We sell household appliances under retailers' own labels and need a slim, round robot vacuum cleaner for dry dirt in flats with hard floors and thin rugs.
It will be sold with the dock, infrared remote and magnetic boundary strip that we already make.

1. Volume: 60,000 a year. The price is just below the middle of the market, so cost matters at every step. The top must still look good after years of wiping.
2. It must run under furniture with 85 mm of headroom and between chair legs 400 mm apart, measured over everything that sticks out. Mass: 3 kg at most.
3. Suction rating 1,400 Pa. It cleans up to the skirting on either side and travels at 0.25 m/s or more.
4. It holds at least 0.4 litre of dirt, about 0.2 kg, and is emptied while standing on its wheels.
5. Ratings: 14.4 V, 36 W at full power, two hours on a hard floor at the lowest setting. Recharged within 10 hours.
6. It covers a room in ordered lanes, also in the dark.
7. It climbs onto rugs 8 mm high.
8. It notices an obstacle at a push of less than 4 N, stops at stair edges whichever way it moves, and stops its wheels and brushes when lifted.
9. The dock gives 19 V and 0.6 A through two sprung contacts 74 mm apart. They press up on the underside 55 mm behind the nose, about 9 mm above the floor.
10. It obeys keys on top, the remote and a phone.
11. Whatever collects hair comes off without tools. The battery may need a screwdriver.
12. We have a toolroom, presses for metal and plastics, printing and assembly lines. Established suppliers cover castings, machined and formed metal, rubber, textiles, glass, motors and electronics.

# The design

## What 85 mm of headroom leaves

The loaded robot weighs 2.4 + 0.2 = 2.6 kg, or 25.5 N. Rugs call for large wheels, and the wheels set the height. A 65 mm tyre needs 1.8 mm of air and a 1.8 mm hood, which brings us to 68.6 mm. The deck's upper face lies at 73 mm, a 2 mm top plate on it, and the rim ends at 76 mm.

| Choice | Option | At the brief's limits | Result |
|---|---|---|---|
| Finding its way | Laser tower, about 20 mm high | Leaves a 65 mm body, the height of the tyre alone | Out |
| | Camera | Blind under beds | Out |
| | Gyroscope and wheel encoders | No height, no light | Chosen |
| Wheel gearing, 64:1 | Two stages of 8:1 | 96-tooth wheels put the case 0.6 mm off the floor | Out |
| | Three stages of 4:1 | Case 15 mm off the floor | Chosen |
| Edge cleaning | One side brush | Serves one skirting only | Out |
| | Two | Tips reach 13 mm past each flank | Chosen |
| Bin | Under a lid in the top | Cuts up the top plate and adds a hinge to the height | Out |
| | Drawer at the rear | Comes out with the robot on its wheels | Chosen |
| Top | Gloss ABS | Light, but wiping scratches it | Out |
| | Toughened glass, 2 mm | 353 g, which the mass limit allows | Chosen |

The battery and main board sit at the front, the roller between the wheels and the bin behind. A caster 122 mm ahead of the axle makes the third support.

## Wheels that follow the floor

Each wheel sits on an arm that pivots 54 mm ahead of the axle, on the motor's own axis. The motor therefore only turns as the arm swings, and its lead hardly moves. The arm drops 29°, which is 54 × sin 29° = 26 mm at the tyre.

The tension spring has a rate of 0.31 N/mm and is stretched 36 mm, so it pulls 11 N. Through levers of 29 and 54 mm that gives 5.9 N at the tyre, or 8 N with up to 4 N of initial tension in the coils. This is less than the wheel's share of the empty robot's weight if the centre of gravity lies under 37 mm ahead of the axle, still to be checked by weighing; the robot then stands on moulded stops at a fixed height.

On a rug I assume a drag of 20% of the weight: 2.6 N per wheel × 32.5 mm = 0.08 N m. Climbing an 8 mm edge takes at most 12.8 N × 21 mm = 0.27 N m. The geared motor gives 0.15 N m continuously and 0.44 N m at the current limit. At that limit the last mesh carries 0.44 / 0.0144 = 31 N. Over 4 mm of face at module 0.6, with a form factor of 0.3, this is 42 MPa at the tooth root. The output gear's PA6 yields at about 45 MPa when moist, so repeated stalls aren't shown to be safe; tooth fatigue must be worked out before release. A sintered bush, 8 × 12 × 8 mm, and a steel pin carry the axle.

## Dirt first, fan last

Air passes from the roller chamber through a flap into the bin, then up through a sponge and a pleated filter to the fan, which sees only clean air. One moulded duct holds both the way to the fan and the exhaust. The fan is a bought 15 W blower rated at 1,400 Pa, on rubber washers. Two foam gaskets seal the bin's ports and push it back onto its latch.

The roller carries two TPE blades and 32 bristle tufts. Its bristles reach up to 0.9 mm into a hard floor; its blades clear it by 0.03 mm on paper, so they may brush it. A 4:1 gear stage and a 16 to 30 tooth belt bring 9,500 rpm down to 1,270. Available are 0.048 N m continuously and 0.13 N m at cut-off. The drag in carpet is an estimate still to be tested.

Each side brush has a 43:1 gearbox with 0.035 N m, or 0.4 N at the bristles' tips, 80 mm from its axis.

## Feeling walls, edges and hands

The bumper slides back 4 mm on two slotted tongues. Two sprung arms push it out, and each breaks a light beam after 1.3 mm. Eleven infrared pairs slow the robot beforehand. Without them, 2.6 kg at 0.3 m/s arrives with 0.12 J. The springs take 2.2 N × 4 mm = 0.01 J of it, and ribs on the chassis must take the rest, which needs a knock test.

Four floor sensors look down, two at the front and one near each wheel; a Hall sensor on each one's board finds the boundary strip. When the robot is lifted, the arms fall and trip a switch at 22 of their 26 mm.

## Pieces at 60,000 a year

This volume pays for hardened moulds. Mouldings get walls of about 2 mm, draft of 0.5 to 1°, and slides only where a port, hole or recess needs one.

| Pieces | Material | Process |
|---|---|---|
| Chassis, shell, bumper, wheel cases, hoods, roller housing, ducts | ABS | Injection moulding |
| Bin and door, bumper window | PC, smoked or infrared-clear | Injection moulding, polished |
| Gears | Acetal and PA6 | Injection moulding, pin gates |
| Brush cases, caster fork, bumper arms | Acetal | Injection moulding |
| Tyres; roller blades | Natural rubber; TPE | Pressed; moulded onto the core |
| Seals and sponges; guard lip and flap | Foam; rubber sheet | Die-cut |
| Charging contacts | Nickel-plated brass | Stamped |
| Caster stem, hinge pins | Steel C10C | Cold-headed |
| Springs | Spring steel | Coiled |
| Motors, fan, battery, belt, bearings, glass, screws | – | Bought |

## Power and leads

The pack is four lithium-ion cells, 14.4 V and 2.6 Ah. All motor limits and the electronics together come to 4.95 A; the pack gives 5.2 A. Each kind of power lead has its own plug. The key lead's plug has seven ways, so it can't be swapped with the bumper's six-way lead. Leads to the bumper and keys have loops that let the top rise 150 mm for plugging.

## Building it and opening it again

Wheel arms, gearboxes and roller drive are built on the bench and lowered into the chassis. Fan, duct, boards and bin follow. The top, complete with its bumper, is plugged in and closed by six screws from below. Battery, caster, roller and brushes go in from underneath. The roller guard, side brushes and caster snap out by hand; the battery cover has two screws.

## Against the brief

- **Cost:** not costed. The glass is the first thing to question.
- **Wiping:** the glass stands it; the ABS rim round it and the polycarbonate key cap are to be tested.
- **Headroom, chair legs:** met, 76 mm high (limit 85) and 356 mm across the brush tips (limit 400).
- **Mass:** met, 2.4 kg empty (limit 3).
- **Suction:** the blower is rated at 1,400 Pa; the value at the mouth is to be tested.
- **Skirting:** reach met on both sides; pick-up to be tested.
- **Speed:** met on hard floors, 0.30 m/s at 5,600 motor rpm against 0.25; on rugs to be tested.
- **Dirt:** met, about 0.45 litre under the filter against 0.4, emptied from the rear.
- **Power:** to be tested. 14.4 V × 2.45 A = 35 W leaves only 2% below the rated 36 W, on estimated currents. If more is measured, fan or roller must be slowed.
- **Run time:** to be tested. 2.6 Ah / 1.25 A = 2.1 hours with a new pack, but the currents are estimates and the margin is 4%. An aged pack will fall short. That calls for cells of higher capacity, unless the buyer, still to be asked, wants two hours from a new pack only.
- **Recharging:** met, 2.6 Ah / 0.47 A = 5.5 hours plus the taper, against 10.
- **Ordered lanes:** works in the dark, but the heading drifts; to be tested.
- **8 mm rugs:** to be tested. Torque suffices; grip is open, as a firm edge asks for a friction coefficient of 21.4 / 24.5, about 0.87. Straight on, the wheels meet the edge first and lift the roller guard, 4 mm off the floor, over it. At an angle a side brush's hub can meet the edge before the caster has lifted it, and the guard's corner can touch the rug and must ride up on its sloping front.
- **Push below 4 N:** the springs take 2.1 N at the trip point straight ahead; friction and flank contact are to be tested.
- **Stair edges:** to be tested going forward. Missed in reverse: no sensor sits behind the axle, so it may only back up over floor it has just crossed. Before release it needs a floor sensor behind each drive wheel as well, and a test on stairs. Still to be worked out are room for the left one, where the WiFi board lies, room for the right one between the main switch and the rim, and a lead and a socket on the main board for each.
- **Lifting:** switches on both arms; stopping to be tested.
- **Dock:** met, plates 74 mm apart, 54.5 mm behind the nose and 8.8 mm up.
- **Keys, remote, phone:** provided; range to be tested, as is finding the boundary strip.
- **Hair:** met for roller, side brushes and caster; missed for the drive wheels, whose hubs are screwed on. Before release they must come off by hand too, which takes a catch in place of the screw, wider wells and a shorter roller, unless the buyer accepts tools here. Pulled straight off, a wheel has to move 11.5 mm inward to clear its axle, and the well leaves it about 1 mm.
- **Battery:** met, two screws.

The model still has no floor sensors behind the drive wheels, and its wheel hubs are still screwed on.

Other weak spots are mine too. The belt has no tensioner and relies on moulded centres, whose tolerance must be worked out against the belt's. The side gearboxes have no seal against hair and need one at the output shaft. The hoods' ears have gussets against a foot on the lid, but that load is untested through the nylon axles, whose bending stress has to be calculated first.

design.py (build123d, millimetres) builds the pieces and their assembly, and ends with product, the parts list, where each made piece names the folder of its shop programs. Its other words: bodies: what moves as one, the first standing still; joins: how the copies of a body hold; joints: a tree, each at 0 in the pose drawn; stops: copies that meet at the end of a range; couples: gears, screws, belts and cables; followers: pushed along until they touch; rolls: how it runs on the floor; springs: their two ends; cables: drawn only; order: each copy with the way it comes from, and how far; show: about six seconds of the product at work; along: threaded on before the wire is fixed; limbs: a latch, tab or flap that bends as part of its piece; yearly: how many are made in a year; spec: the ratings, loads, sizes and flows of such a product; drives: what moves each axis; tools: tool points with their payload. Part 1 of 4:

FILE: design.py
"""Slim round robot vacuum. x is its right, y its front, z up; the origin lies on the floor between the drive wheels."""

import math
from functools import cache

from build123d import *


# ---- Mouldings and screws
WALL, THIN, RIB = 2, 1.8, 1.3
DRAFT, FINE, SEAT = 1, 0.6, 0.5  # degrees: short walls; tall walls, ribs and cored holes; seats of bearings and pins
LEAN = math.tan(math.radians(FINE))
BIG, SMALL = 2.9, 2.2  # thread-forming screws
PILOT, CLEAR, BOSS = {BIG: 2.3, SMALL: 1.7}, {BIG: 3.2, SMALL: 2.4}, {BIG: 6, SMALL: 4.8}
GRIP, RING_GRIP, SEAT_LAND = 0.03, 0.09, 2.9  # interference of a pin, and of a bush or bearing, in plastic; length that grips. Once fitted, each is shut in at both ends
LEAD_IN = 0.35  # chamfer at the mouth of a bore
DOOR_GRIP, PINION_GRIP = 0.01, 0.06  # under a knurl in polycarbonate, which crazes; in nylon, on a motor's D shaft
BARB = 0.35  # of the snap fingers that hold caster and side brushes
WASHER_D, WIDE_WASHER_D, WASHER_T = 9, 12, 0.8
PCB = 1.6
SIDES = (1, -1)  # right, left

# ---- Body
BODY_R, TOP = 162.5, 76
FLOOR, FLOOR_TOP, HEM = 9.5, 12, 22.5  # the chassis' floor; its seam with the shell
RAMP_R, RAMP_TOP = 143, 21  # the underside rises toward the rim
SKIRT = 2.2  # side wall of shell and bumper
DECK, DECK_TOP, DECK_R = 71, 73, 150.5
PLATE_R, PLATE_T = 151, 2
SHOULDER, CREST_IN, CREST_W = 74.3, 3.5, 0.8  # chamfer and crest of the rim
COVE_IN = 10.5  # the cove ends this far inside the wall
SHELL_END = -1  # the shell's side walls end here
FRONT_R, WING_IN = 162, 1.7  # the chassis clears the bumper at the end of its stroke, and steps in where its wings swing
FENCE_R, FENCE_TOP = (157.7, 160.1), 50  # front wall of the chassis, behind the bumper
BUFFERS, BUFFER_TOP = (-55, -15, 0, 15, 55), 38  # its ribs that take a knock, in degrees from the front
TOWER_TOP = 59
TOWERS = [(s * x, y) for s in SIDES for x, y in ((116, 81), (144.5, -47), (110, -96))]  # shell screws
PANEL_Z, STRIP_H, STRIP_T = 48.5, 10.5, 1.1  # side panels
STRIP_Y = (-106, -8)
GROOVE_H, GROOVE_DEEP, SLIT_H = 2.8, 1.2, 1.1
GROOVES, LOUVRES_H = (7.6, 11.4, 15.2), 35  # heights off the strip; the grooves end on an oval as long as the strip
SLIT_L, SLITS_Y = 22, (-81, -56.5, -32)  # exhaust slits under the grooves' upper lips

# ---- Keys
KEY_Y, KEY_L, KEY_W = 85, 53, 24
KEY_PITCH, KEY_PIVOT, KEY_GAP, KEY_TRAVEL = 36, 69.3, 0.25, 0.25  # a plunger crosses the gap, then works its switch
KEY_FLANGE = (68.9, 70.1)
KEY_BOARD_Z, KEY_SCREW = 61, 32.5
TACT_H = 5

# ---- Bumper
BUMPER_R, BUMPER_Y, BUMPER_HEM, BUMPER_END, BUMP = 165, 2.5, 20, 3.5, 4
SWAY, SWAY_BACK = 2.4, 1.6  # for a blow on its flank, its slots leave it so far sideways, and lead it so far back
SEAM_W, SEAM_DEEP = 0.6, 0.2  # the line above its hem
FLANGE_R, FLANGE_TOP, NOSE_LIP_R, NOSE_LIP_ARC = 148, 70.7, 142, 25  # at the nose the flange reaches under the deck
WINDOW_Z, WINDOW_H, WINDOW_T, WINDOW_ARC, WINDOW_BACKING = 51, 20, 1.2, 76, 0.6  # degrees to each side
DIMPLE, DIMPLE_AT, DIMPLE_DEEP = (20, 10), (44, 32), 0.8  # oval recess in the right flank, in y and z
EYE_Z, EYE_W, EYE_H, EYE_SPLIT = 55.3, 4.2, 5, 52  # holes behind the window; beyond this angle they run across
FIN_R, FIN_T, FIN_Z, SKID_R = 156, 1.4, 52.5, 150.5  # walls between emitters and receivers; ribs that ride on the front wall
TONGUE_X, TONGUE_Y, TONGUE_W, TONGUE_Z, TONGUE_RIB = 85, 100, 22, 62.7, 4
SLEEVE_D = 5.6
STRIP_BOARD_R, STRIP_BOARD_Z = (151, 161.3), 57.5  # sensor boards
EYE_PITCH, HALF_PAIR = 14, 1.35  # degrees between the eleven infrared pairs, and from the middle of a pair to its emitter and receiver
EYE_BOARDS = {"side": (4, EYE_PITCH), "centre": (3, EYE_PITCH / 2)}  # pairs; angle of the screws
BEACONS, SEPTA = {"side": (0,), "centre": (-4.4, 4.4)}, {"side": (), "centre": (-2.75, 2.75)}  # receivers for dock and remote; walls that give the middle two a side each
EYE_SCREW_R = 156
FEELER_AT, FEELER_Z, FEELER_T = (72, 128), 32.5, 4.6  # bumper arms
FEELER_REACH, FEELER_TAIL, FEELER_TIP, FEELER_FREE = 26, 14, 2.5, 0.5  # without the bumper, the tail moves so far to its stop
FEELER_SPRING_L = 11
FEELER_SPRING = (0.4, 5, 7, 15.5)  # wire, outside, active coils, free length
FLAG_X, FLAG_L = 18, 9.1  # the arm's flag breaks the beam after 1.3 mm of the bumper's 4 mm
BUMP_SWITCH_AT = (89.3, 118)

# ---- Slotted optical switch ITR9608 and its board
SWITCH_L, SWITCH_W, SWITCH_H, SWITCH_SLOT, SWITCH_FLOOR, SWITCH_BEAM = 13, 6, 10.8, 5, 3.2, 8.3
SWITCH_BOARD, SWITCH_SCREW, SWITCH_LEAD = (-19, 7.3, -4.2, 4.2), (-16, 0), (-10, 0)
PEG_D, PEG_HOLE, FLAG_T = 2, 2.1, 2  # a peg locates each small board

# ---- Drive wheels. A module's z runs outboard from the gear case's inner face, its x forward from the axle
TRACK, WHEEL_D, WHEEL_W, RIM_D, RIM_TOOTH, TREAD, BLOCKS = 220, 65, 16, 56, 0.8, 1.5, 24
TYRE_STRETCH = 0.6  # the tyre's radius grows by 0.25, which its load takes back
AXLE_Z, CASE_X = WHEEL_D / 2, 119.5
WHEEL_MIDDLE = TRACK / 2 - CASE_X
WHEEL_M, PINION_Z, WHEEL_Z = 0.6, 12, 48  # three stages, 64:1
SHIFT, BACKLASH = 0.3, 0.1  # in modules
STAGE = WHEEL_M * (PINION_Z + WHEEL_Z) / 2
ARM = 3 * STAGE  # the arm swings about the motor's axis
GEAR_PINS = [(STAGE, 0), (2 * STAGE, 0)]
DROP = 29  # degrees: 26 mm at the tyre
CASE_R, NOSE_R, CASE_H, COVER_T = 17.5, 15, 13.7, 2.2
CASE_SCREWS = [(x, s * y) for x, y in ((-13, 13), (50.5, 12.3)) for s in SIDES]
BIG_W, SMALL_W, OUTPUT_W, PINION_W = 3, 4.5, 4, 7.8
OUTPUT_AT, SECOND_AT, FIRST_AT, PINION_AT = 2.4, 2.3, 5.7, 5.5
PIN_D, GEAR_BORE, WHEEL_PIN_AT = 2, 2.15, -1.2
BUSH_D, BUSH_OD, BUSH_L, BUSH_AT = 8, 12, 8, -6  # sintered bush 8 x 12 x 8
SQUARE, SQUARE_AT = 5.4, (-13, -7.4)
JOURNAL_D, JOURNAL_AT, TRUNNION_D, TRUNNION_AT = 28, (-21.5, -18.65), 8, (18.55, 21.1)
POST_ANGLE, POST_L, POST_T = 76, 26, 4
HOOK_AT, HOOK_W, HOOK_ROOT = (59.5, 29), 3.5, 4.2
WELL = (100.8, 138, -35.3, 70)  # inside of the wheel well: x from, to, y from, to
WELL_OPEN_Y = 56
HOOD_TOP, ARCH_R, ARCH_X = 52.5, 34.3, 119.8
HOOD_SCREWS = [(106.5, 77.6), (145.6, 44), (120, -42.9)]
EAR_W, EAR_T, EAR_REACH, GUSSET_T, GUSSET_H = 9.2, 3, 5.4, 1.5, 15  # the hood's ears bear a person's step on the robot
ANCHOR_Y = -24
FORKS_X, FORK_Y = (124, 138), 29.5  # the side cliff sensor's lead lies in two forks, under the spring
WHEEL_SPRING, WHEEL_SPRING_L = (0.7, 6, 52, 47.5), HOOK_AT[0] - ANCHOR_Y
SPRING_X, SPRING_Z = CASE_X + CASE_H - HOOK_W / 2, AXLE_Z + HOOK_AT[1]
LIFT_SWITCH_AT, LIFT_BOARD_Z = (CASE_X + FLAG_T / 2, 37), 54.5
LIFT_TRIP, LIFT_FLAG_R = 24, (33.3, 37.8)  # the arm's flag breaks the beam from this angle on: 22 of the 26 mm
ENCODER_AT, MAGNET_AT, WHEEL_MOTOR_TURN = -32, -36.5, 35  # the turn lifts the plug over the brush gearbox

# ---- Motors: can, length, boss, boss height, shaft, shaft length; pitch, thread and depth of the screws' holes; length of the terminals
MOTOR_370 = (24.4, 30.8, 6.4, 1.7, 2, 12, 17, 3, 3.5, 3.5)
MOTOR_500 = (32, 19.5, 6.2, 1.5, 2, 7, 17, 2, 3.5, 3.5)
MOTOR_385 = (27.7, 37.8, 10, 2, 2.3, 12, 16, 2.5, 3, 5)
TAG_PITCH, SHAFT_FLAT = 18, 0.4  # between a motor's terminals; depth of the flat on its shaft
MOTOR_SCREW_L, SCREW_PAD = 5, 0.5  # pads keep the roller motor's screws short of its winding

# ---- Side brushes. A gearbox's x runs from the brush toward the motor
BRUSH_AT, BRUSH_R, BRUSH_TURN = (98, 93), 80, -42  # the tips reach 13 past the bumper's flank
SIDE_M, SIDE_Z = 0.5, 42  # three stages, 43:1
SIDE_STAGE = SIDE_M * (PINION_Z + SIDE_Z) / 2
SIDE_FOLD = (40, -70, 17.3)  # directions of the stages, from the output on
SIDE_CASE_Z, SIDE_CASE_H, SIDE_CASE_R, SIDE_EAR = 16, 11.1, 13.5, 2.5
SIDE_SCREWS = [(-2, -17.5), (28, 19.5), (44, -12)]
SIDE_BIG_W, SIDE_SMALL_W, SIDE_OUTPUT_W, SIDE_PINION_W = 2.5, 3.4, 3, 3.6
SIDE_OUTPUT_AT, SIDE_SECOND_AT, SIDE_FIRST_AT, SIDE_PINION_AT, SIDE_PIN_AT = 2.1, 2, 4.8, 7.3, -1.7
SIDE_SHAFT_D, SIDE_SQUARE, HUB_SQUARE, SIDE_NECK = 6, 4.4, 4.65, 13.2  # the hub's fingers snap in above this height
HUB_Z, HUB_TOP, HUB_ARM, TUFT_Z, TUFT_W, TUFT_H, TUFT_OFF = 4, 14.7, 21, 6.2, 3, 2.4, 2

# ---- Roller. Its own z runs along the robot's x
ROLLER_Y, ROLLER_Z, ROLLER_L = -18, 19, 146
CORE_D, CORE_BORE, CORE_FLAT, CORE_PLUG, VEE = 21, 16, 6.1, 6, 3
BLADE_TIP, BLADE_T, BLADE_L, BLADE_FOOT, SLEEVE_T, HOOP_W = 18.6, 1.8, ROLLER_L - 4, 5, 1.1, 3  # five hoops tie the two blades round the core
BRISTLE_D, BRISTLE_FLOOR, BRISTLE_PITCH, BRISTLES = 3, 7, 8.5, 16  # tufts in a row
BRISTLE_TIP = ROLLER_Z + 0.5  # the bristles sweep a hard floor, the blades beat a carpet
SHIELD_D, SHIELD_T, ROLLER_SQUARE, ROLLER_SHIFT = 25, 1.5, 5, 7
CAP_AT, CAP_W = (75.2, 88.5), 14
CHAMBER_R, CHAMBER_X, POCKET_X = 21.5, (-77.5, 84.3), 96
HOUSING_SCREWS = [(-38, 10.3), (38, 10.3), (91, -32)]
CATCH_X, CATCH_W, CATCH_Z, GUARD_LUG_X = 49, 10, 17, 22
GUARD_Z, GUARD_T, GUARD_X, GUARD_Y, MOUTH = 4, 1.7, 98.2, (-45.3, 18), 16.4
LIP_TOP = 7.2
FINGER_WELL, FINGER_WELL_AT, FINGER_WELL_Z = (22, 24), (62, 23), 19  # a fingertip hooks over the guard's front rim here
DRIVE_X, DRIVE_H = CHAMBER_X[0] - WALL, 13.9
BELT_PITCH, BELT_TEETH, BELT_W, IDLER_N, PULLEY_N, BELT_C = 2, 55, 6, 16, 30, 31.68  # GT2, 110 long
BELT_AT, IDLER_W, IDLER_AT, PULLEY_PIN = 6.5, 3.5, 2.4, (6.1, 10.4, 16.1)  # the pin's tip, the mouth and the floor of its seat
BELT_ANGLE, MOTOR_ANGLE = 149, 122
MOUNT_R, MOUNT_ANGLES = 25, (55, 92)

# ---- Caster
CASTER_Y, CASTER_TRAIL, CASTER_D, CASTER_W, CASTER_WELL, CASTER_TOP = 122, 6, 30, 16, 46, 39.5
FORK_RIM = CASTER_D / 2 + 7
STEM_D, STEM_AT, STEM_L = 4, 32.3, 24
STEM_GROOVE, SOCKET_SPLIT = (3.24, 20, 21.9), CASTER_TOP + 7  # its diameter and ends; the socket is four fingers from this height up
AXLE_D, AXLE_L = 3, 21  # the same knurled pin hinges the bin's door
CASTER_STEM, KNURLED_PIN = (STEM_D, STEM_L, 7, 1.4), (AXLE_D, AXLE_L, 4.8, 1)  # shank, length, head, its height

# ---- Air
INLET_W, INLET_H, INLET_Z = 72, 16, 31
OUTLET_W, OUTLET_H, OUTLET_Z = 76, 9, 60.5
PORT_Y, GASKET_T, GASKET_W = -47.85, 6, 3.5  # soft foam, squeezed 30%: together they push the bin onto its latch with 8 N
FLAP_ROOT = INLET_H / 2 + 1  # above this line the flap is glued on; the air lifts the rest
FAN_AT, FAN_Z, FAN_H, FAN_EYE, FAN_EAR_R, FAN_EARS = (57, 24), 42.4, 13.6, 32, 37, (20, 75, 200)
FAN_SNOUT = (14, 31.5, -34)  # x from, to; y of the outlet
MOUNT_D, MOUNT_T, FAN_GASKET_W, FAN_GASKET_T = 11.4, 1.5, 5, 3
FAN_SEAT, FAN_SPIGOT = FAN_Z - MOUNT_T + 0.2, 5.2  # each screw tightens on a spigot, with its rubber mount squeezed 13%
DUCT_Z, DUCT_RAISED, DUCT_TOP, DUCT_NOSE = 54.2, 58, 68, 22
DUCT_SCREWS = [(-22, ROLLER_Y), (64.5, ROLLER_Y), (20, 27)]
EXHAUST_X, EXHAUST_Y, EXHAUST_Z = (69.5, 97.8, 102.4, 128), (-11.2, -21, -41, -74), (42.6, 53)  # its way from the fan, over the wheel hood and back; its two floors
EXHAUST_PORT, EXHAUST_PORT_Z, SNOUT_GASKET_W, SNOUT_GASKET_T = (14.4, 10.4), 49.6, 2.2, 2
MUFFLER_Y, MUFFLER_T = (-72.2, -52), 6  # a sponge lies on the grille
BULKHEAD_X, BULKHEAD_Y = 143.9, (-50, -16.3)  # it shuts the room behind the right louvres off from the motors and boards

# ---- Bin
BIN_R, BIN_ARC, BIN_X, BIN_FRONT = 162.4, 46, 98, -52
BIN_OVER = 1.2  # it can be pushed this far past its place, so that the latch snaps in
BIN_SEAM, BIN_TOP, BAND = 49, 67.2, 67.7
BAY_X, BAY_Y, RAIL_X, RAIL_R, BAY_WALL = 98.6, -44.4, 84, 142.5, 2.6
NOTCH_X, NOTCH_Y, NOTCH_Z, LATCH_ROOM_X = 23.3, -138.6, 30, 21
GRIP_X = 42  # finger recess under the latch
LATCH_W, LATCH_Z, LATCH_TOP, LATCH_RIM, LATCH_TRAVEL = 36, 42, 62.5, 3, 4
LATCH_SCOOP, BRIDGE_Z = (2.4, 4.4), LATCH_TOP + 0.6  # depth of its face at the top and at the thumb's ledge; the door passes over it
LATCH_POST_Y, HOOK_Y, HOOK_TOP, HOOK_RAMP = -150.5, -147.6, 70, 19
LATCH_SPRING, LATCH_SPRING_L = (0.6, 8, 14, 42), LATCH_TOP - THIN - NOTCH_Z
HINGE_Y, HINGE_R, HINGE_X, DOOR_OPEN, BIN_OUT = -48.6, 3, 80, 185, 240
DOOR_LUG, LUGS_W = 10, AXLE_L  # width of a hinge's middle lug, and over all three
CLASP_X, CLASP_Y, CLASP_W, CLASP_Z, CLASP_OPEN = 97.2, -103, 14, 41.5, 3.5  # a clasp on each side keeps the door shut; degrees that free it
CLASP_RECESS, LEDGE_W, LEDGE_T, LEDGE_BITE = (6, 24), 7, 2.5, 0.7
SEAL_T, SEAL_GAP = 3, 2  # foam bands round the frame and round the filter, and the gap that each fills
FRAME_Z, FRAME_TOP, FRAME_IN = 45, 52.5, WALL + SEAL_GAP
FILTER_L, FILTER_W, FILTER_Y, GRILLE_Z, SPONGE_T, HEPA_T = 120, 46, -101, 37, 4, 12

# ---- Battery, contacts, switch and boards
PACK, PACK_Y, PACK_ROOF = (75, 70, 19), 58, 32.4
PACK_SCREW_X, PACK_CUP_Z = 46, 15
PACK_LEAD_AT, PACK_PAD_X = (28, 63), -21
PACK_HATCH, PACK_HATCH_AT = (48, 40), (12, 71)  # finger and thumb reach the pack's plug through this hatch in the bay's roof
CONTACT_AT, CONTACT_W, CONTACT_L, CONTACT_T, CONTACT_Z, CONTACT_SEAT, CONTACT_SCREW = (37, 113), 18, 16, 0.5, 8.8, 18, 12
CONTACT_END, CONTACT_BEND, CONTACT_TAG, TAG_D = CONTACT_SCREW + 3.5, 0.5, (CONTACT_SCREW, 6), 1.5
ROCKER_AT, ROCKER_Z, ROCKER_CUT, ROCKER_TILT = (113.4, -66), 17, (13, 19.4), 10
ROCKER_RIM, ROCKER_DEEP, ROCKER_TABS, ROCKER_TAB_L = (21, 15, 2), 12.5, 7, 7.5
ROCKER_PIVOT = Pos(0, 0, ROCKER_RIM[2] / 2)
MAIN_Z, MAIN_X, MAIN_Y, MAIN_CORNER = 52, 60, (66, 138), 12
MAIN_SCREWS = [(s * 53, y) for s in SIDES for y in (74, 119)]
SOCKETS = {"roller": (-43, 70.5), "wifi": (-30, 70), "gyro": (-17, 70), "battery": (12, 88), "switch": (29, 81), "fan": (42.5, 70),
           "dock": (-24, 133), "centre eyes": (-11, 133), "keys": (12, 133),
           **{f"{side} {name}": (s * x, y) for side, s in (("right", 1), ("left", -1)) for name, x, y in (
               ("wheel", 55.5, 86.5), ("lift", 55.5, 99.5), ("brush", 55.5, 109), ("side cliff", 45, 85), ("eyes", 45, 98), ("bump", 45, 110), ("front cliff", 38, 133))}}
# Each kind of power lead has a plug of its own, by family and number of pins; every 3.3 V lead has a PicoBlade, with supply and ground on pins 1 and 2.
POWER_PLUGS = {"battery": "VH", "switch": "VH", "roller": "XH", "wheel": "PH", "brush": "PH", "fan": "PH", "dock": "PH"}
PITCHES = {"VH": 3.96, "XH": 2.5, "PH": 2, "PicoBlade": 1.25}
EMPTY_WAYS = {"keys": 1}  # an empty seventh way at both ends keeps the key lead from being swapped with the bumper's six-way lead
CLIFFS = [(148, -14), (148, 14), (150, -82), (150, 82)]  # radius, degrees from the front
CLIFF_Z, CLIFF_L, CLIFF_W, CLIFF_SCREW, CLIFF_PEG = 24, 29, 10, -11.4, 7.3
PANE, PANE_X = (6.1, 10, 0.75), 3.8  # emitter and receiver each look through a pane that lies flush in the ramp
GYRO_AT, GYRO_Z, GYRO_SIZE, GYRO_SCREW = (-16, 42), 42, (34, 18), 13.5
WIFI_AT, WIFI_Z, WIFI_SIZE, WIFI_SCREW = (-118.8, -64.5), 24, (32, 34), (12.5, -13.5)
CLIFF_LEAD, KEY_LEAD, GYRO_LEAD, WIFI_LEAD = (-11.2, 0), (7, 19), (-3, 5.5), (0, -13.5)  # the plugs of the small boards
EYE_LEADS = {"side": (155.5, 16.9), "centre": (155.5, -9.8)}  # radius, degrees from the middle
ENCODER_PLUG, TAG_HOLE, ENCODER_POLES = 14.5, 2.2, 8


# ---------------------------------------------------------------- Sketches and features
def polar(r, angle, about=(0, 0)):
    return about[0] + r * math.cos(math.radians(angle)), about[1] + r * math.sin(math.radians(angle))


def rect(x0, x1, y0, y1, r=0):
    with BuildSketch() as outline:
        with Locations(((x0 + x1) / 2, (y0 + y1) / 2)):
            RectangleRounded(abs(x1 - x0), abs(y1 - y0), r) if r else Rectangle(abs(x1 - x0), abs(y1 - y0))
    return outline.sketch


def boxes(w, h, *centres, r=0):
    return Sketch([rect(x - w / 2, x + w / 2, y - h / 2, y + h / 2, r).face() for x, y in centres or [(0, 0)]])


def discs(d, *centres):
    with BuildSketch() as outline:
        with Locations(*centres or [(0, 0)]):
            Circle(d / 2)
    return outline.sketch


def oval(w, h, centre=(0, 0)):
    with BuildSketch() as outline:
        with Locations(centre):
            SlotOverall(max(w, h), min(w, h), rotation=90 * (h > w))
    return outline.sketch


def polygon(*corners):
    """A corner with a third item "arc" is the middle of an arc between its neighbours."""
    with BuildSketch() as outline:
        with BuildLine():
            for a, b, c in zip(corners, corners[1:] + corners[:1], corners[2:] + corners[:2]):
                if len(b) == 3:
                    ThreePointArc(a, b[:2], c)
                elif len(a) == 2:
                    Line(a, b)
        make_face()
    return outline.sketch


def hull(*circles):
    """A taut band round circles (x, y, r), given counter-clockwise."""
    out = [math.degrees(math.atan2(b[1] - a[1], b[0] - a[0]) - math.acos((a[2] - b[2]) / math.dist(a[:2], b[:2])))
           for a, b in zip(circles, circles[1:] + circles[:1])]
    corners = []
    for (x, y, r), start, end in zip(circles, out[-1:] + out, out):
        middle = polar(r, start + (end - start) % 360 / 2, (x, y))
        corners += [polar(r, start, (x, y)), (*middle, "arc"), polar(r, end, (x, y))] if r else [(x, y)]
    return polygon(*corners)


def arc(r0, r1, start, end):
    middle = (start + end) / 2
    return polygon(polar(r1, start), (*polar(r1, middle), "arc"), polar(r1, end), polar(r0, end), (*polar(r0, middle), "arc"), polar(r0, start))


def grown(outline, by):
    return Sketch([Face(f.outer_wire().offset_2d(by)) for f in outline.faces()])


def prism(outline, start, end, draft=0.0, on=Plane.XY):
    """The outline from height start to end, narrowing on its way by the draft."""
    solids = []
    for face in outline.faces():
        solid = Solid.extrude(Pos(0, 0, start) * face, (0, 0, end - start))
        if draft:
            walls = [f for f in solid.faces() if abs(f.normal_at().Z) < 1e-6]
            solid = solid.draft(walls, Plane((0, 0, start), z_dir=(0, 0, end - start)), draft)
        solids.append(on.location * solid)
    return Part(solids)


def turned(*profile, start=0, sweep=360):
    """The profile (r, z) revolved about z."""
    return Rot(0, 0, start) * Solid.revolve(Plane.XZ.location * polygon(*profile).face(), sweep, Axis.Z)


def pad(outline, start, end, draft=0.0, on=Plane.XY):
    add(prism(outline, start, end, draft, on))


def pocket(outline, start, end, draft=0.0, on=Plane.XY):
    add(prism(outline, start, end, draft, on), mode=Mode.SUBTRACT)


def lead_in(d, centres, mouth, inward):
    """Chamfers the mouths of holes that run on toward the height inward."""
    way = (0, 0, inward - mouth)
    add([Solid.make_cone(d / 2 + LEAD_IN, d / 2 - LEAD_IN, 2 * LEAD_IN, Plane((x, y, mouth), z_dir=way)) for x, y in centres], mode=Mode.SUBTRACT)


def bosses(screw, centres, root, tip, deep=10):
    """Screw bosses from root to tip, with their cored pilot holes."""
    pad(discs(BOSS[screw], *centres), root, tip, FINE)
    pocket(discs(PILOT[screw], *centres), tip, tip - math.copysign(deep, tip - root), FINE)
    lead_in(PILOT[screw], centres, tip, root)


def press_seat(d, centre, floor, mouth, draft=DRAFT, grip=GRIP):
    """A seat for a pin or bearing: straight next to its floor, drafted from there to its mouth."""
    land = floor + math.copysign(SEAT_LAND, mouth - floor) if abs(mouth - floor) > SEAT_LAND + 1 else mouth
    pocket(discs(d - grip, centre), floor, land)
    if land != mouth:
        pocket(discs(d - grip, centre), land, mouth, -draft)
    lead_in(d, [centre], mouth, floor)


def board_seat(places, root):
    """Under an optical switch's board: a boss for its screw, and a post whose peg locates the beam."""
    for place in places:
        x, y, z = place.position
        bosses(SMALL, [tuple((place * Pos(SWITCH_SCREW)).position)[:2]], root, z, 5.6)
        pad(discs(4.2, (x, y)), root, z, FINE)
        pad(discs(PEG_D, (x, y)), z, z + PCB - 0.2)


def handed(make):
    """The left-hand twin of a piece."""
    with BuildPart() as twin:
        add(make())
        mirror(about=Plane.XZ, mode=Mode.REPLACE)
    return twin.part


def both(centres):
    return [(s * x, y) for s in SIDES for x, y in centres]


@cache
def spur(module, teeth):
    """Involute teeth, 20 degrees; pinions are shifted out and wheels in."""
    shift, angle = SHIFT if teeth == PINION_Z else -SHIFT, math.radians(20)
    base, tip, root = module * teeth / 2 * math.cos(angle), module * (teeth / 2 + 1 + shift), module * (teeth / 2 - 1.25 + shift)
    low = max(base, root)

    def half(r):
        roll = math.acos(min(base / r, 1))
        return math.degrees((math.pi / 2 + 2 * shift * math.tan(angle) - BACKLASH) / teeth + math.tan(angle) - angle - math.tan(roll) + roll)

    edges = []
    for k in range(teeth):
        here, following = 360 * k / teeth, 360 * (k + 1) / teeth
        for s in SIDES:
            edges.append(Edge.make_three_point_arc(*[polar(r, here + s * half(r)) for r in (low, (low + tip) / 2, tip)]))
            if root < low:
                edges.append(Edge.make_line(polar(root, here + s * half(low)), polar(low, here + s * half(low))))
        edges.append(Edge.make_line(polar(tip, here - half(tip)), polar(tip, here + half(tip))))
        edges.append(Edge.make_line(polar(root, here + half(low)), polar(root, following - half(low))))
    return Face(Wire(edges))


def meshed(turn, ways, wheel_teeth):
    """How each gear of a train stands when its output wheel stands at turn; ways point from each wheel to its pinion."""
    turns = [turn]
    for way in ways:
        turns.append(way + 180 + 180 / PINION_Z - (turns[-1] - way) * wheel_teeth / PINION_Z)
    return turns


def socket_turn(name):
    """The main board's sockets lie along its nearest edge."""
    return 90 if abs(SOCKETS[name][0]) > MAIN_X - 16 else 0


def socket_family(name):
    return POWER_PLUGS.get(name.split()[-1], "PicoBlade")


def ramp(r):
    """Height of the sloping underside at radius r."""
    return FLOOR + (r - RAMP_R) * (RAMP_TOP - FLOOR) / (BODY_R - RAMP_R)


def below_ramp(lift=0.0):
    """All that lies under the sloping underside, raised by lift."""
    return turned((RAMP_R - FLOOR, ramp(RAMP_R - FLOOR) + lift), (250, ramp(250) + lift), (250, -40), (RAMP_R - FLOOR, -40))


def rim(r, hem, cove):
    """Outside of the side wall, chamfer, crest and cove, from the hem up and inward."""
    crest = r - CREST_IN
    return [(r, hem), (r - (SHOULDER - hem) * LEAN, SHOULDER), (crest, TOP), (crest - CREST_W, TOP),
            (r - 6.6, cove + 1.4, "arc"), (r - COVE_IN, cove)]


def lining(r, hem, cove):
    """Inside of the same, from the cove out and down."""
    return [(r - COVE_IN + 1, cove - THIN), (r - 5, cove - 0.2), (r - 3.4, TOP - 3), (r - SKIRT - (TOP - 3 - hem) * LEAN, TOP - 3), (r - SKIRT, hem)]


# ---------------------------------------------------------------- Where the units stand
WHEEL_PLANES = [Plane((s * CASE_X, 0, AXLE_Z), (0, 1, 0), (s, 0, 0)) for s in SIDES]
ROLLER_PLANE = Plane((0, ROLLER_Y, ROLLER_Z), (0, 1, 0), (1, 0, 0))
DRIVE_PLANE = Plane((DRIVE_X, ROLLER_Y, ROLLER_Z), (0, -1, 0), (-1, 0, 0))
ACROSS = Plane.YZ  # sketches in y and z, drawn out along x
FACING = Plane.XZ  # sketches in x and z, drawn out toward the rear
SIDE_PLACES = [Location((s * BRUSH_AT[0], BRUSH_AT[1], SIDE_CASE_Z), (0, 0, 90 + 90 * s)) for s in SIDES]
SIDE_SECOND = polar(SIDE_STAGE, SIDE_FOLD[0])
SIDE_FIRST = polar(SIDE_STAGE, SIDE_FOLD[1], SIDE_SECOND)
SIDE_MOTOR = polar(SIDE_STAGE, SIDE_FOLD[2], SIDE_FIRST)
IDLER = polar(BELT_C, BELT_ANGLE)
ROLLER_MOTOR = polar(STAGE, MOTOR_ANGLE, IDLER)
PLATE_SCREWS = [polar(14, 20), polar(18.3, 200, IDLER), polar(14, 75, ROLLER_MOTOR)]
MOUNTS = [polar(MOUNT_R, a) for a in MOUNT_ANGLES]
FAN_SCREWS = [polar(FAN_EAR_R, a, FAN_AT) for a in FAN_EARS]
CLIFF_PLACES = [Rot(0, 0, a) * Pos(0, r) for r, a in CLIFFS]
CLIFF_SCREWS = [tuple((at * Pos(CLIFF_SCREW, 0)).position)[:2] for at in CLIFF_PLACES]
CONTACT_SCREWS = both([(CONTACT_AT[0], CONTACT_AT[1] + s * CONTACT_SCREW) for s in SIDES])
GYRO_SCREWS = [(GYRO_AT[0] + s * GYRO_SCREW, GYRO_AT[1]) for s in SIDES]
WIFI_SCREWS = [(WIFI_AT[0] + s * WIFI_SCREW[0], WIFI_AT[1] + WIFI_SCREW[1]) for s in SIDES]
PACK_SCREWS = both([(PACK_SCREW_X, PACK_Y)])
KEY_SCREWS = [(0, s * KEY_SCREW) for s in SIDES]
EYE_PLACES = [("side", -3.5 * EYE_PITCH), ("side", 3.5 * EYE_PITCH), ("centre", 0)]  # degrees from the front
EYE_SCREWS = [polar(EYE_SCREW_R, 90 + a + s * EYE_BOARDS[kind][1]) for kind, a in EYE_PLACES for s in SIDES]
BUMP_BOARDS = [Location((s * BUMP_SWITCH_AT[0], BUMP_SWITCH_AT[1], FEELER_Z - SWITCH_BEAM - PCB), (0, 0, 90 - 90 * s)) for s in SIDES]
LIFT_BOARDS = [Location((s * LIFT_SWITCH_AT[0], LIFT_SWITCH_AT[1], LIFT_BOARD_Z), (0, 0, 90 - 90 * s)) for s in SIDES]
RAMP_ANGLE = math.degrees(math.atan2(RAMP_TOP - FLOOR, BODY_R - RAMP_R))
PANE_PLACES = [at * Pos(s * PANE_X, 0, ramp(r)) * Rot(RAMP_ANGLE, 0, 0) for at, (r, _) in zip(CLIFF_PLACES, CLIFFS) for s in SIDES]
SNOUT_X = FAN_AT[0] + (FAN_SNOUT[0] + FAN_SNOUT[1]) / 2
GASKET_Y = (PORT_Y + BIN_FRONT + GASKET_T) / 2
FEELER_SEAT = FEELER_Z - FEELER_T / 2
SIDE_EAR_Z = SIDE_CASE_Z + SIDE_CASE_H - SIDE_EAR
SIDE_FLAT_AT, ROLLER_FLAT_AT = SIDE_CASE_H + COVER_T - SIDE_PINION_AT - SIDE_PINION_W, IDLER_AT - 0.2  # from the motor's front


# ---------------------------------------------------------------- Chassis and shell
def pack_lid_outline(play=0.0):
    return rect(-PACK[0] / 2 - 4 + play, PACK[0] / 2 + 4 - play, PACK_Y - PACK[1] / 2 - 4 + play, PACK_Y + PACK[1] / 2 + 4 - play, 4) \
        + oval(2 * PACK_SCREW_X + 14 - 2 * play, 14 - 2 * play, (0, PACK_Y))


def chassis_wells():
    """Hollows that open to the underside: outline and ceiling."""
    return [(boxes(PACK[0] + 1.2, PACK[1] + 1.2, (0, PACK_Y), r=2), PACK_ROOF), (pack_lid_outline(), FLOOR_TOP), (discs(10.4, *PACK_SCREWS), PACK_CUP_Z),
            (discs(CASTER_WELL, (0, CASTER_Y)), CASTER_TOP), (boxes(22, 28, ROCKER_AT, r=3), ROCKER_Z), (discs(7.4, *TOWERS), TOWER_TOP - THIN),
            (boxes(*FINGER_WELL, *both([FINGER_WELL_AT]), r=4), FINGER_WELL_Z),
            (discs(3.6, *MAIN_SCREWS), MAIN_Z - 12), (discs(4.4, *FAN_SCREWS), FAN_SEAT - 8), (discs(3.6, DUCT_SCREWS[2]), DUCT_TOP - THIN - 12)]


def well_outline(s, by=0.0):
    return rect(s * (WELL[0] - by), s * (WELL[1] + by), WELL[2] - by, WELL[3] + by, 1.2 + max(by, 0))


def stem_socket():
    """A tube that ends in four fingers; their bead snaps into the groove of the caster's stem, and lets go at 45 degrees."""
    bore, bead, top = STEM_D / 2 + 0.07, STEM_D / 2 - BARB, STEM_AT + STEM_GROOVE[2]
    tube = turned((bore + 0.4, CASTER_TOP), (4, CASTER_TOP), (3.9, SOCKET_SPLIT), (3.4, SOCKET_SPLIT), (3.2, top), (STEM_D / 2, top), (bead, top - BARB), (bead, top - 0.9),
                  (bore, top - 1.7), (bore + 0.12, CASTER_TOP + 0.4))
    return tube - prism(boxes(1.4, 10) + boxes(10, 1.4), top, SOCKET_SPLIT, DRAFT)


def make_chassis():
    root, behind = FLOOR + 1, BIN_R - SKIRT - BIN_OVER - 0.1
    with BuildPart() as chassis:
        # dished floor with the rear rim and the lip that locates the shell
        add(turned((0, FLOOR), (BODY_R, FLOOR), (BODY_R, HEM), (BODY_R - 2.4, HEM), (BODY_R - 2.5, HEM + 3), (BODY_R - 4.1, HEM + 3),
                   (BODY_R - 4.2, ramp(BODY_R - 4.2) + 2.7), (RAMP_R - 0.3, FLOOR_TOP), (0, FLOOR_TOP)))
        rest, sway = (0, BUMPER_Y - BUMP), [discs(2 * FRONT_R, (s * WING_IN, BUMPER_Y - SWAY_BACK)) for s in SIDES]
        pocket(rect(-200, 200, SHELL_END, 200) - (discs(2 * FRONT_R, rest) & sway[0] & sway[1]), FLOOR - 1, DECK)
        pocket(arc(DECK_R, 200, 30, 150), HEM, DECK)
        pocket(arc(behind - 1, 200, 270 - BIN_ARC, 270 + BIN_ARC), FLOOR - 1, DECK)
        # front wall, notched for the bumper arms and the wheel wells; its buffers and gussets, and the ribs of the floor
        pad(Pos(rest) * arc(*FENCE_R, -2, 182), root, FENCE_TOP, FINE)
        for a in BUFFERS:
            pad(Pos(rest) * arc(FENCE_R[0] + 1, BUMPER_R - SKIRT + 0.08, 89.6 + a, 90.4 + a), root, BUFFER_TOP, FINE)
        for start, end, floor in ((48, 62, FEELER_SEAT - 2), (22, 33, HEM + 1)):
            pocket(arc(DECK_R, 200, start, end) + arc(DECK_R, 200, 180 - end, 180 - start), FENCE_TOP, floor, FINE)
        pad(Sketch([Rot(0, 0, a) * rect(-0.8, 0.8, 141, FENCE_R[0] + 0.2).face() for a in (-55, -23, 0, 23, 55)]), root, HEM + 4, FINE)
        pad(boxes(60, RIB, *both([(69, 24), (69, 44)])) + boxes(RIB, 50, *both([(78, 40)])), root, FLOOR_TOP + 5, FINE)
        # bay for the bin: cross wall, side walls, returns behind the wings, rails
        pocket(rect(-RAIL_X, RAIL_X, -200, BAY_Y - 0.5) + (rect(-BAY_X - 1, BAY_X + 1, -200, BAY_Y) - discs(2 * RAIL_R)), FLOOR - 1, DECK)
        bay = (rect(-BAY_X - BAY_WALL, BAY_X + BAY_WALL, -200, BAY_Y + BAY_WALL) & discs(2 * behind)) + arc(behind - BAY_WALL, behind, 269 - BIN_ARC, 271 + BIN_ARC)
        pad(bay - rect(-BAY_X, BAY_X, -200, BAY_Y), FLOOR, DECK - 2.4, FINE)
        stop = BIN_FRONT - (BIN_SEAM - FLOOR) * LEAN + BIN_OVER
        pad(rect(59, 59 + WALL, stop, BAY_Y + 1) + rect(-59 - WALL, -59, stop, BAY_Y + 1), FLOOR, BIN_SEAM, FINE)  # the bin stops here, over its whole height
        pocket(boxes(92, 12, (0, BAY_Y)), DECK, INLET_Z - INLET_H / 2 - 3, FINE)  # both ducts pass
        # bulkhead of the exhaust, notched for the duct, the main switch's lead and the shell's boss
        (rear, front), half = BULKHEAD_Y, BAY_WALL / 2
        bulkhead = rect(BAY_X + half, BULKHEAD_X, rear - half, rear + half) + rect(BULKHEAD_X - half, BULKHEAD_X + half, rear, front) \
            + rect(BULKHEAD_X - half, BODY_R, front - half, front + half)
        pad(bulkhead & discs(2 * (BODY_R - 2.7)), root, DECK - 0.3, FINE)
        pocket(arc(DECK_R - WALL - 0.3, 200, -30, 0), DECK, DECK - THIN - 0.3)
        pocket(rect(BAY_X - 1, EXHAUST_X[3] + 0.5, rear - 3, rear + 3), DECK, DECK - 2.4)
        pocket(rect(EXHAUST_X[2] - 0.5, EXHAUST_X[3] + 0.5, rear - 3, rear + 3), DECK, EXHAUST_Z[1], FINE)
        pocket(boxes(4.2, 6, (EXHAUST_X[2] + 3.5, rear)), EXHAUST_Z[1], 40, FINE)
        pocket(discs(BOSS[BIG] + 0.8, TOWERS[1]), DECK, TOWER_TOP, FINE)
        # wheel wells, with the lower halves of the arms' bearings
        for s, plane in zip(SIDES, WHEEL_PLANES):
            pad(well_outline(s, 2.4) - well_outline(s), root, AXLE_Z, FINE)
            pocket(rect(s * (WELL[0] + 0.5), s * (WELL[1] - 0.5), WELL[2] + 0.5, WELL_OPEN_Y, 1), FLOOR - 1, AXLE_Z)
            pocket(discs(JOURNAL_D + 0.3, (ARM, 0)), JOURNAL_AT[0] - 1, JOURNAL_AT[1] + 1, on=plane)
            pocket(discs(TRUNNION_D + 0.3, (ARM, 0)), TRUNNION_AT[0] - 1, TRUNNION_AT[1] + 1, on=plane)
        # battery bay, wells for caster, switch and fingers, towers and hollow posts
        for outline, ceiling in chassis_wells():
            pad(grown(outline, THIN), FLOOR, ceiling + THIN, FINE)
        pad(discs(BOSS[BIG], *PACK_SCREWS), PACK_CUP_Z + 1, PACK_CUP_Z + 11, FINE)
        for outline, ceiling in chassis_wells():
            pocket(outline, FLOOR, ceiling, FINE)
        pocket(discs(6, (0, CASTER_Y)), CASTER_TOP, SOCKET_SPLIT)
        add(Pos(0, CASTER_Y) * stem_socket())
        pocket(discs(PILOT[BIG], *PACK_SCREWS), PACK_CUP_Z, PACK_CUP_Z + 9.5, FINE)
        pocket(discs(CLEAR[BIG], *TOWERS), TOWER_TOP - 3, TOWER_TOP)
        pocket(boxes(*PACK_HATCH, PACK_HATCH_AT, r=3), PACK_ROOF - 1, PACK_ROOF + 3)
        pocket(boxes(*ROCKER_CUT, ROCKER_AT), ROCKER_Z - 1, ROCKER_Z + 3)  # standard cut-out, 19.2 x 13, and 0.2 longer for this wall
        # bosses
        for centres, tip in ((MAIN_SCREWS, MAIN_Z), (DUCT_SCREWS[2:], DUCT_TOP - THIN)):
            bosses(BIG, centres, tip - 11, tip)
        pad(discs(7.5, *FAN_SCREWS), FAN_SEAT - 7, FAN_SEAT, FINE)
        pad(discs(FAN_SPIGOT, *FAN_SCREWS), FAN_SEAT, FAN_Z + WALL, FINE)
        pocket(discs(PILOT[BIG], *FAN_SCREWS), FAN_Z + WALL, FAN_Z + WALL - 9.7, FINE)
        for x, y in HOOD_SCREWS:  # each is tied to the well by a rib
            pad(boxes(THIN, 4, *both([(x, y - math.copysign(4, y))])) if x < WELL[1] else boxes(4, THIN, *both([(x - 4, y)])), root, AXLE_Z - 2, FINE)
        bosses(BIG, both(HOOD_SCREWS), root, AXLE_Z, 18)
        bosses(BIG, both([(BRUSH_AT[0] - x, BRUSH_AT[1] - y) for x, y in SIDE_SCREWS]), root, SIDE_EAR_Z, 9.5)
        bosses(SMALL, CONTACT_SCREWS, root, CONTACT_SEAT, 6.8)
        bosses(SMALL, CLIFF_SCREWS, root, CLIFF_Z, 8.5)
        bosses(SMALL, GYRO_SCREWS, PACK_ROOF + 1, GYRO_Z, 7.5)
        bosses(SMALL, WIFI_SCREWS, root, WIFI_Z, 7)
        # pivots of the bumper arms, seats of their springs and switches, and the stops that they rest on until the bumper is fitted
        pivots = both([FEELER_AT])
        pad(discs(7.6, *pivots), root, FEELER_SEAT, FINE)
        pad(discs(SLEEVE_D, *pivots), FEELER_SEAT, FEELER_SEAT + FEELER_T + 0.3, FINE)
        pocket(discs(PILOT[BIG], *pivots), FEELER_SEAT + FEELER_T + 0.3, FLOOR_TOP + 3.5, FINE)
        seat_x, seat_y = FEELER_AT[0] - FEELER_TAIL, FEELER_AT[1] + 1.5 + FEELER_SPRING_L
        pad(boxes(9.4, 6, *both([(seat_x, seat_y - 1)])), root, FEELER_Z + 4, FINE)
        pocket(boxes(5.5, 6, *both([(seat_x, seat_y - 3)])), FEELER_Z + 4, FLOOR_TOP + 5, FINE)
        pad(boxes(RIB + 0.3, 5, *both([(seat_x, seat_y - 1.3)])), root, FEELER_Z - 2.6, FINE)
        board_seat(BUMP_BOARDS, root)
        stop = FEELER_AT[1] - 1.5 - FEELER_FREE + (FEELER_Z - root) * LEAN
        pad(boxes(THIN, 6, *both([(seat_x - 2, stop - 3)])), root, FEELER_Z + FEELER_T / 2, FINE)
        # chimneys of the cliff sensors: they and the wall between emitter and receiver reach the board, and a peg locates it
        for at in CLIFF_PLACES:
            pad(at * rect(-7.6, CLIFF_PEG + 1.7, -CLIFF_W / 2, CLIFF_W / 2, 1), root, CLIFF_Z, FINE)
            pad(at * discs(PEG_D, (CLIFF_PEG, 0)), CLIFF_Z, CLIFF_Z + PCB - 0.2)
            pad(at * boxes(1.6, 7, (CLIFF_L / 2 - 0.8, 0)), root, CLIFF_Z, FINE)  # backs the plug
            pocket(at * boxes(5.3, 7.2, *both([(3.25, 0)]), r=0.8), CLIFF_Z, FLOOR - 1, FINE)
        for at in PANE_PLACES:
            upright = Plane((at * Rot(-RAMP_ANGLE, 0, 0)))
            seat = prism(boxes(PANE[0] + 0.3, PANE[1] - 0.6, (0, -0.2), r=1), -6, 6, on=upright)
            add(seat & at * prism(boxes(30, 30), PANE[2], -10), mode=Mode.SUBTRACT)
        # openings for roller, side brushes and charging contacts
        pocket(rect(DRIVE_X + 0.8, CHAMBER_X[1] + 0.3, ROLLER_Y - CHAMBER_R - 0.8, ROLLER_Y + CHAMBER_R + 0.8)
               + rect(DRIVE_X - DRIVE_H - 3, 0, ROLLER_Y - 14, ROLLER_Y + CHAMBER_R + 0.8)
               + rect(0, POCKET_X + 0.3, ROLLER_Y - CAP_W / 2 - 0.6, ROLLER_Y + CAP_W / 2 + 0.6), FLOOR - 1, FLOOR_TOP)
        pocket(discs(CLEAR[BIG], *HOUSING_SCREWS), FLOOR - 1, FLOOR_TOP)
        pad(discs(13.4, *both([BRUSH_AT])), root, SIDE_CASE_Z - 0.3, FINE)  # a collar pilots each brush gearbox
        pocket(discs(10.2, *both([BRUSH_AT])), SIDE_CASE_Z, FLOOR - 1, FINE)
        pocket(boxes(CONTACT_W + 0.6, CONTACT_L + 0.6, *both([CONTACT_AT])), FLOOR - 1, FLOOR_TOP)
        add(below_ramp(), mode=Mode.SUBTRACT)
    return chassis.part


def side_skin(deep, out=1.0):
    """The outer layer of the shell's side wall."""
    lean = (SHOULDER - HEM) * LEAN
    return turned((BODY_R - deep, HEM), (BODY_R + out, HEM), (BODY_R + out - lean, SHOULDER), (BODY_R - deep - lean, SHOULDER))


def strip_outline(play=0.0):
    return rect(STRIP_Y[0] + play, STRIP_Y[1] - play, PANEL_Z - STRIP_H / 2 + play, PANEL_Z + STRIP_H / 2 - play, 3.5)


def slits():
    return boxes(SLIT_L, SLIT_H, *[(y, PANEL_Z + s * off + (GROOVE_H - SLIT_H) / 2) for y in SLITS_Y for off in GROOVES for s in SIDES])

def make_shell():
    with BuildPart() as shell:
        add(turned(*rim(BODY_R, HEM, DECK), (DECK_R, DECK), (DECK_R, DECK_TOP), (0, DECK_TOP), (0, DECK), (DECK_R - WALL, DECK),
                   (DECK_R - WALL, DECK - THIN), *lining(BODY_R, HEM, DECK)))
        # the bumper takes the front half of the rim, the bin the rear quarter of the wall
        front = prism(rect(-200, 200, SHELL_END, 200), HEM - 1, TOP + 1, FINE) - prism(discs(2 * DECK_R), DECK, TOP + 2)
        add(front, mode=Mode.SUBTRACT)
        pocket(arc(DECK_R, 200, 269.8 - BIN_ARC, 270.2 + BIN_ARC), HEM - 1, BAND, FINE)
        # side panels: a recess for the strip, three louvres above it and three below
        panel = oval(STRIP_Y[1] - STRIP_Y[0], LOUVRES_H, (sum(STRIP_Y) / 2, PANEL_Z))
        for s in SIDES:
            add(prism(strip_outline(), s * 100, s * 170, on=ACROSS) & side_skin(STRIP_T), mode=Mode.SUBTRACT)
            louvres = []
            for z in [PANEL_Z + k * off for off in GROOVES for k in SIDES]:
                face, low, high = BODY_R - (z - HEM) * LEAN, z - GROOVE_H / 2, z + GROOVE_H / 2
                groove = turned((face + 0.5, low - 0.7), (face + 0.5, high + 0.05), (face - GROOVE_DEEP, high), (face - GROOVE_DEEP, high - SLIT_H), start=180, sweep=180)
                louvres.append(groove & prism(panel, s * 100, s * 170, on=ACROSS))
            add(louvres, mode=Mode.SUBTRACT)
            pocket(slits(), s * 125, s * 170, on=ACROSS)
        # underside: ribs, runners over the bin, catch for its latch, bosses
        pad(boxes(RIB, 170, *both([(71, 10)])) + boxes(142, RIB, (0, -58)), DECK + 0.5, DECK - 1.2)
        pad(boxes(RIB, 56, (BAY_X + BAY_WALL / 2, BULKHEAD_Y[0] - 28)), DECK + 0.5, DECK - 2.2)  # shuts the exhaust's room over the bay's wall
        pad(boxes(RIB + 0.2, 62, *both([(80, -87)])), DECK + 0.5, BAND, FINE)
        pad(rect(-12, 12, HOOK_Y - 2, HOOK_Y), DECK + 0.5, BAND, FINE)
        bosses(BIG, TOWERS, DECK, TOWER_TOP, 9.5)
        posts = both([(TONGUE_X, TONGUE_Y)])
        pad(discs(8, *posts) + boxes(WIDE_WASHER_D, THIN, *posts) + boxes(THIN, WIDE_WASHER_D, *posts), DECK + 0.5, TONGUE_Z + THIN + 0.3, FINE)
        pad(discs(SLEEVE_D, *posts), TONGUE_Z + 3, TONGUE_Z)
        pocket(discs(PILOT[BIG], *posts), TONGUE_Z, DECK_TOP - 0.9, FINE)
        bosses(SMALL, [(x, y + KEY_Y) for x, y in KEY_SCREWS], DECK + 0.5, KEY_BOARD_Z + PCB + THIN, 7)
        pocket(oval(KEY_W - 2.6, KEY_L - 2.6, (0, KEY_Y)), DECK - 1, TOP)
    return shell.part


def make_side_strip():
    with BuildPart() as strip:
        add(side_skin(STRIP_T, 0) & prism(strip_outline(0.15), 100, 170, on=ACROSS))
    return strip.part


def make_side_strip_left():
    with BuildPart() as strip:
        add(make_side_strip())
        mirror(about=Plane.YZ, mode=Mode.REPLACE)
    return strip.part


def make_top_plate():
    with BuildPart() as plate:
        pad(discs(2 * PLATE_R), 0, PLATE_T)
        chamfer(plate.edges().group_by(Axis.Z)[-1], 0.5)
        pocket(oval(KEY_W + 0.6, KEY_L + 0.6, (0, KEY_Y)), 0, PLATE_T)
    return plate.part


def make_key_ring():
    with BuildPart() as ring:
        pad(oval(KEY_W, KEY_L), DECK_TOP, TOP, FINE)
        chamfer(ring.edges().group_by(Axis.Z)[-1], 1)
        pad(oval(KEY_W - 2.7, KEY_L - 2.7), DECK_TOP, DECK, FINE)
        pocket(oval(KEY_W - 5.4, KEY_L - 5.4), DECK, TOP, FINE)
    return ring.part


def make_keys():
    """One cap that rocks onto the power key or the home key."""
    top = TOP - 0.2
    with BuildPart() as keys:
        pad(oval(KEY_W - 6, KEY_L - 6), KEY_PIVOT, top, FINE)
        fillet(keys.edges().group_by(Axis.Z)[-1], 0.5)
        pad(oval(KEY_W - 2, KEY_L), *KEY_FLANGE)
        pad(discs(3.2, (0, KEY_PIVOT)), -KEY_W / 2 - 2, KEY_W / 2 + 2, on=ACROSS)  # trunnions
        pocket(boxes(KEY_W - 4.4, 6), KEY_FLANGE[0], KEY_PIVOT - 2)
        pocket(oval(KEY_W - 8.8, KEY_L - 8.8), KEY_PIVOT - 2, top - 1.6, FINE)
        pad(discs(2.8, *[(0, s * KEY_PITCH / 2) for s in SIDES]), top - 1, KEY_BOARD_Z + PCB + TACT_H + KEY_GAP, FINE)  # plungers
    return keys.part


def make_lamp_seat():
    foot = KEY_BOARD_Z + PCB
    with BuildPart() as seat:
        pad(oval(KEY_W + 2.4, KEY_L + 4.4), foot, DECK, FINE)
        pad(oval(7, 2 * KEY_SCREW + 7), foot, foot + THIN)
        pocket(oval(KEY_W - 1, KEY_L + 1.4), DECK, foot, FINE)
        pocket(oval(3.4, 10, (0, KEY_PIVOT + 3.4)), -KEY_W, KEY_W, on=ACROSS)
        pocket(discs(CLEAR[SMALL], *KEY_SCREWS), foot, DECK)
    return seat.part


def make_key_cushion():  # it keeps the cap from rattling and the two lamps apart
    with BuildPart() as cushion:
        pad(boxes(KEY_W - 5, 12, r=2), 0, 8)
    return cushion.part


# ---------------------------------------------------------------- Bumper
def bumper_face(z):
    """Radius of the bumper's outside."""
    return BUMPER_R - (z - BUMPER_HEM) * LEAN


def bumper_skin(deep):
    """All that lies further out than so deep under that face."""
    return turned((BUMPER_R - deep, BUMPER_HEM), (BUMPER_R + 30, BUMPER_HEM), (BUMPER_R + 30, TOP), (bumper_face(TOP) - deep, TOP), sweep=180)


def window_band(deep, out, play=0.0):
    """A layer of the bumper's wall, as high and as long as the window, with rounded corners."""
    low, high, corner, bevel = WINDOW_Z - WINDOW_H / 2 + play, WINDOW_Z + WINDOW_H / 2 - play, 6, 0.045
    r0, r1, end = bumper_face(low), bumper_face(high), BUMPER_R * math.cos(math.radians(WINDOW_ARC)) + play
    band = turned((r0 - deep, low + bevel * deep), (r0 + out, low - bevel * out), (r1 + out, high + bevel * out), (r1 - deep, high - bevel * deep), sweep=180)
    return band & prism(rect(end, 200, low - 0.3, high + 0.3, corner), -200, 200, on=ACROSS)


def pair_angles(kind):
    """Of a sensor board's infrared pairs, from its middle."""
    pairs, _ = EYE_BOARDS[kind]
    return [(k - (pairs - 1) / 2) * EYE_PITCH for k in range(pairs)]


def fins(kind, thick):
    """The walls that stand in the slots of one board."""
    return Sketch([Rot(0, 0, a) * oval(thick, 20, (0, FIN_R + 10 - (thick - FIN_T) / 2)).face() for a in (*pair_angles(kind), *SEPTA[kind])])


def eye_holes():
    """One hole for each emitter and receiver: those that run ahead, to the right and to the left. The middle receivers' holes lie toward their own side."""
    r, wall = bumper_face(EYE_Z) - SKIRT - WINDOW_BACKING, bumper_skin(SKIRT + WINDOW_BACKING + 0.2)
    angles = [middle + a + s * HALF_PAIR for kind, middle in EYE_PLACES for a in pair_angles(kind) for s in SIDES]
    angles += [middle + 1.1 * a for kind, middle in EYE_PLACES for a in BEACONS[kind]]
    ahead = boxes(EYE_W, EYE_H, *[(polar(r, 90 + a)[0], EYE_Z) for a in angles if abs(a) < EYE_SPLIT], r=1.5)
    across = boxes(EYE_W, EYE_H, *[(polar(r, 90 + a)[1], EYE_Z) for a in angles if a > EYE_SPLIT], r=1.5)
    return [prism(ahead, -50, -180, on=FACING) & wall, *[prism(across, s * 50, s * 180, on=ACROSS) & wall for s in SIDES]]


def nose_lip(by=0.0):
    return arc(NOSE_LIP_R - by, FLANGE_R + 1, 90 - NOSE_LIP_ARC - by, 90 + NOSE_LIP_ARC + by)


def make_bumper():
    under, y0, seam, backed = FLANGE_TOP - THIN, TONGUE_Y - BUMPER_Y, bumper_face(HEM), WINDOW_Z - WINDOW_H / 2 - 1.5
    hem, *outside = rim(BUMPER_R, BUMPER_HEM, FLANGE_TOP)
    inside = [*lining(BUMPER_R, BUMPER_HEM, FLANGE_TOP)[:2], *[(bumper_face(z) - SKIRT - WINDOW_BACKING, z) for z in (TOP - 3.6, backed)],
              (bumper_face(backed - 1) - SKIRT, backed - 1), (BUMPER_R - SKIRT, BUMPER_HEM)]
    skids = Sketch([Rot(0, 0, s * 1.5 * EYE_PITCH) * rect(-0.75, 0.75, SKID_R, BUMPER_R).face() for s in SIDES])
    with BuildPart() as bumper:
        add(turned(hem, (seam, HEM - SEAM_W / 2), (seam - SEAM_DEEP, HEM), (seam, HEM + SEAM_W / 2), *outside, (FLANGE_R, FLANGE_TOP), (FLANGE_R, BUMPER_HEM), sweep=180))
        # hollowed, but for the fins of the sensors and the two skids that carry its nose
        ribs = [*[Rot(0, 0, middle) * prism(fins(kind, FIN_T), TOP - 3, FIN_Z, FINE) for kind, middle in EYE_PLACES], prism(skids, TOP - 3, FENCE_TOP + 0.3, FINE)]
        add(turned((FLANGE_R - 1, under), *inside, (FLANGE_R - 1, BUMPER_HEM), sweep=180) - ribs, mode=Mode.SUBTRACT)
        add(prism(rect(-200, 200, BUMPER_END - BUMPER_Y, 200), BUMPER_HEM, TOP, FINE), mode=Mode.INTERSECT)
        add(window_band(WINDOW_T, 1), mode=Mode.SUBTRACT)
        add(prism(oval(*DIMPLE, DIMPLE_AT), 100, 180, on=ACROSS) & bumper_skin(DIMPLE_DEEP), mode=Mode.SUBTRACT)
        add(eye_holes(), mode=Mode.SUBTRACT)
        pad(nose_lip(), under, FLANGE_TOP)
        # two ribbed tongues step down from the flange; their pointed slots centre the bumper, and let it give sideways
        step = turned((60, TONGUE_Z), (FLANGE_R + 0.4, TONGUE_Z), (FLANGE_R + 0.6, FLANGE_TOP), (FLANGE_R - 1.3, FLANGE_TOP),
                      (FLANGE_R - 1.5, TONGUE_Z + THIN), (60, TONGUE_Z + THIN), sweep=180)
        r, flank, back = SLEEVE_D / 2 + 0.03, y0 + SWAY_BACK, y0 + BUMP + 0.5
        for x in (TONGUE_X, -TONGUE_X):
            add(step & prism(oval(TONGUE_W, 70, (x, y0 + 35 - TONGUE_W / 2)), TONGUE_Z, TOP, FINE))
            edges = boxes(RIB, 60, *[(x + s * (TONGUE_W / 2 - 1), y0 + 30) for s in SIDES]) & discs(2 * FLANGE_R - 1)
            pad(edges, TONGUE_Z + THIN, TONGUE_Z + THIN + TONGUE_RIB, FINE)
            pocket(hull((x, y0, r), (x + SWAY, flank, r), (x + SWAY, back, r), (x - SWAY, back, r), (x - SWAY, flank, r)), TONGUE_Z, TONGUE_Z + THIN)
        bosses(SMALL, EYE_SCREWS, FLANGE_TOP - 0.3, STRIP_BOARD_Z + PCB, 9.5)
    return bumper.part


def make_window():
    with BuildPart() as window:
        add(window_band(WINDOW_T, 0, 0.15))
    return window.part


def feeler_tip():
    reach = bumper_face(FEELER_Z + FEELER_T / 2 - 1.5) - SKIRT - FEELER_TIP
    return FEELER_REACH, BUMPER_Y + math.sqrt(reach ** 2 - (FEELER_AT[0] + FEELER_REACH) ** 2) - FEELER_AT[1]


def make_feeler():  # turned over, it serves the left side too
    half = FEELER_T / 2
    with BuildPart() as feeler:
        pad(hull((0, 0, 1.6), (*feeler_tip(), 1.2)) + discs(9) + rect(-FEELER_TAIL - 3.2, 0, -1.5, 1.5), -half, half)
        # the chamfers of its tip lead the bumper's hem past
        add(Pos(feeler_tip()) * turned((0, -half), (1.3, -half), (FEELER_TIP, 1.5 - half), (FEELER_TIP, half - 1.5), (1.3, half), (0, half)))
        pad(rect(FLAG_X - FLAG_T / 2, FLAG_X + FLAG_T / 2, -FLAG_L, 0), -half, half)
        pad(discs(3.6, (-FEELER_TAIL, 0)), -1, -4.5, on=FACING)  # peg for the spring
        pocket(discs(SLEEVE_D + 0.2), -FEELER_T, FEELER_T)
    return feeler.part
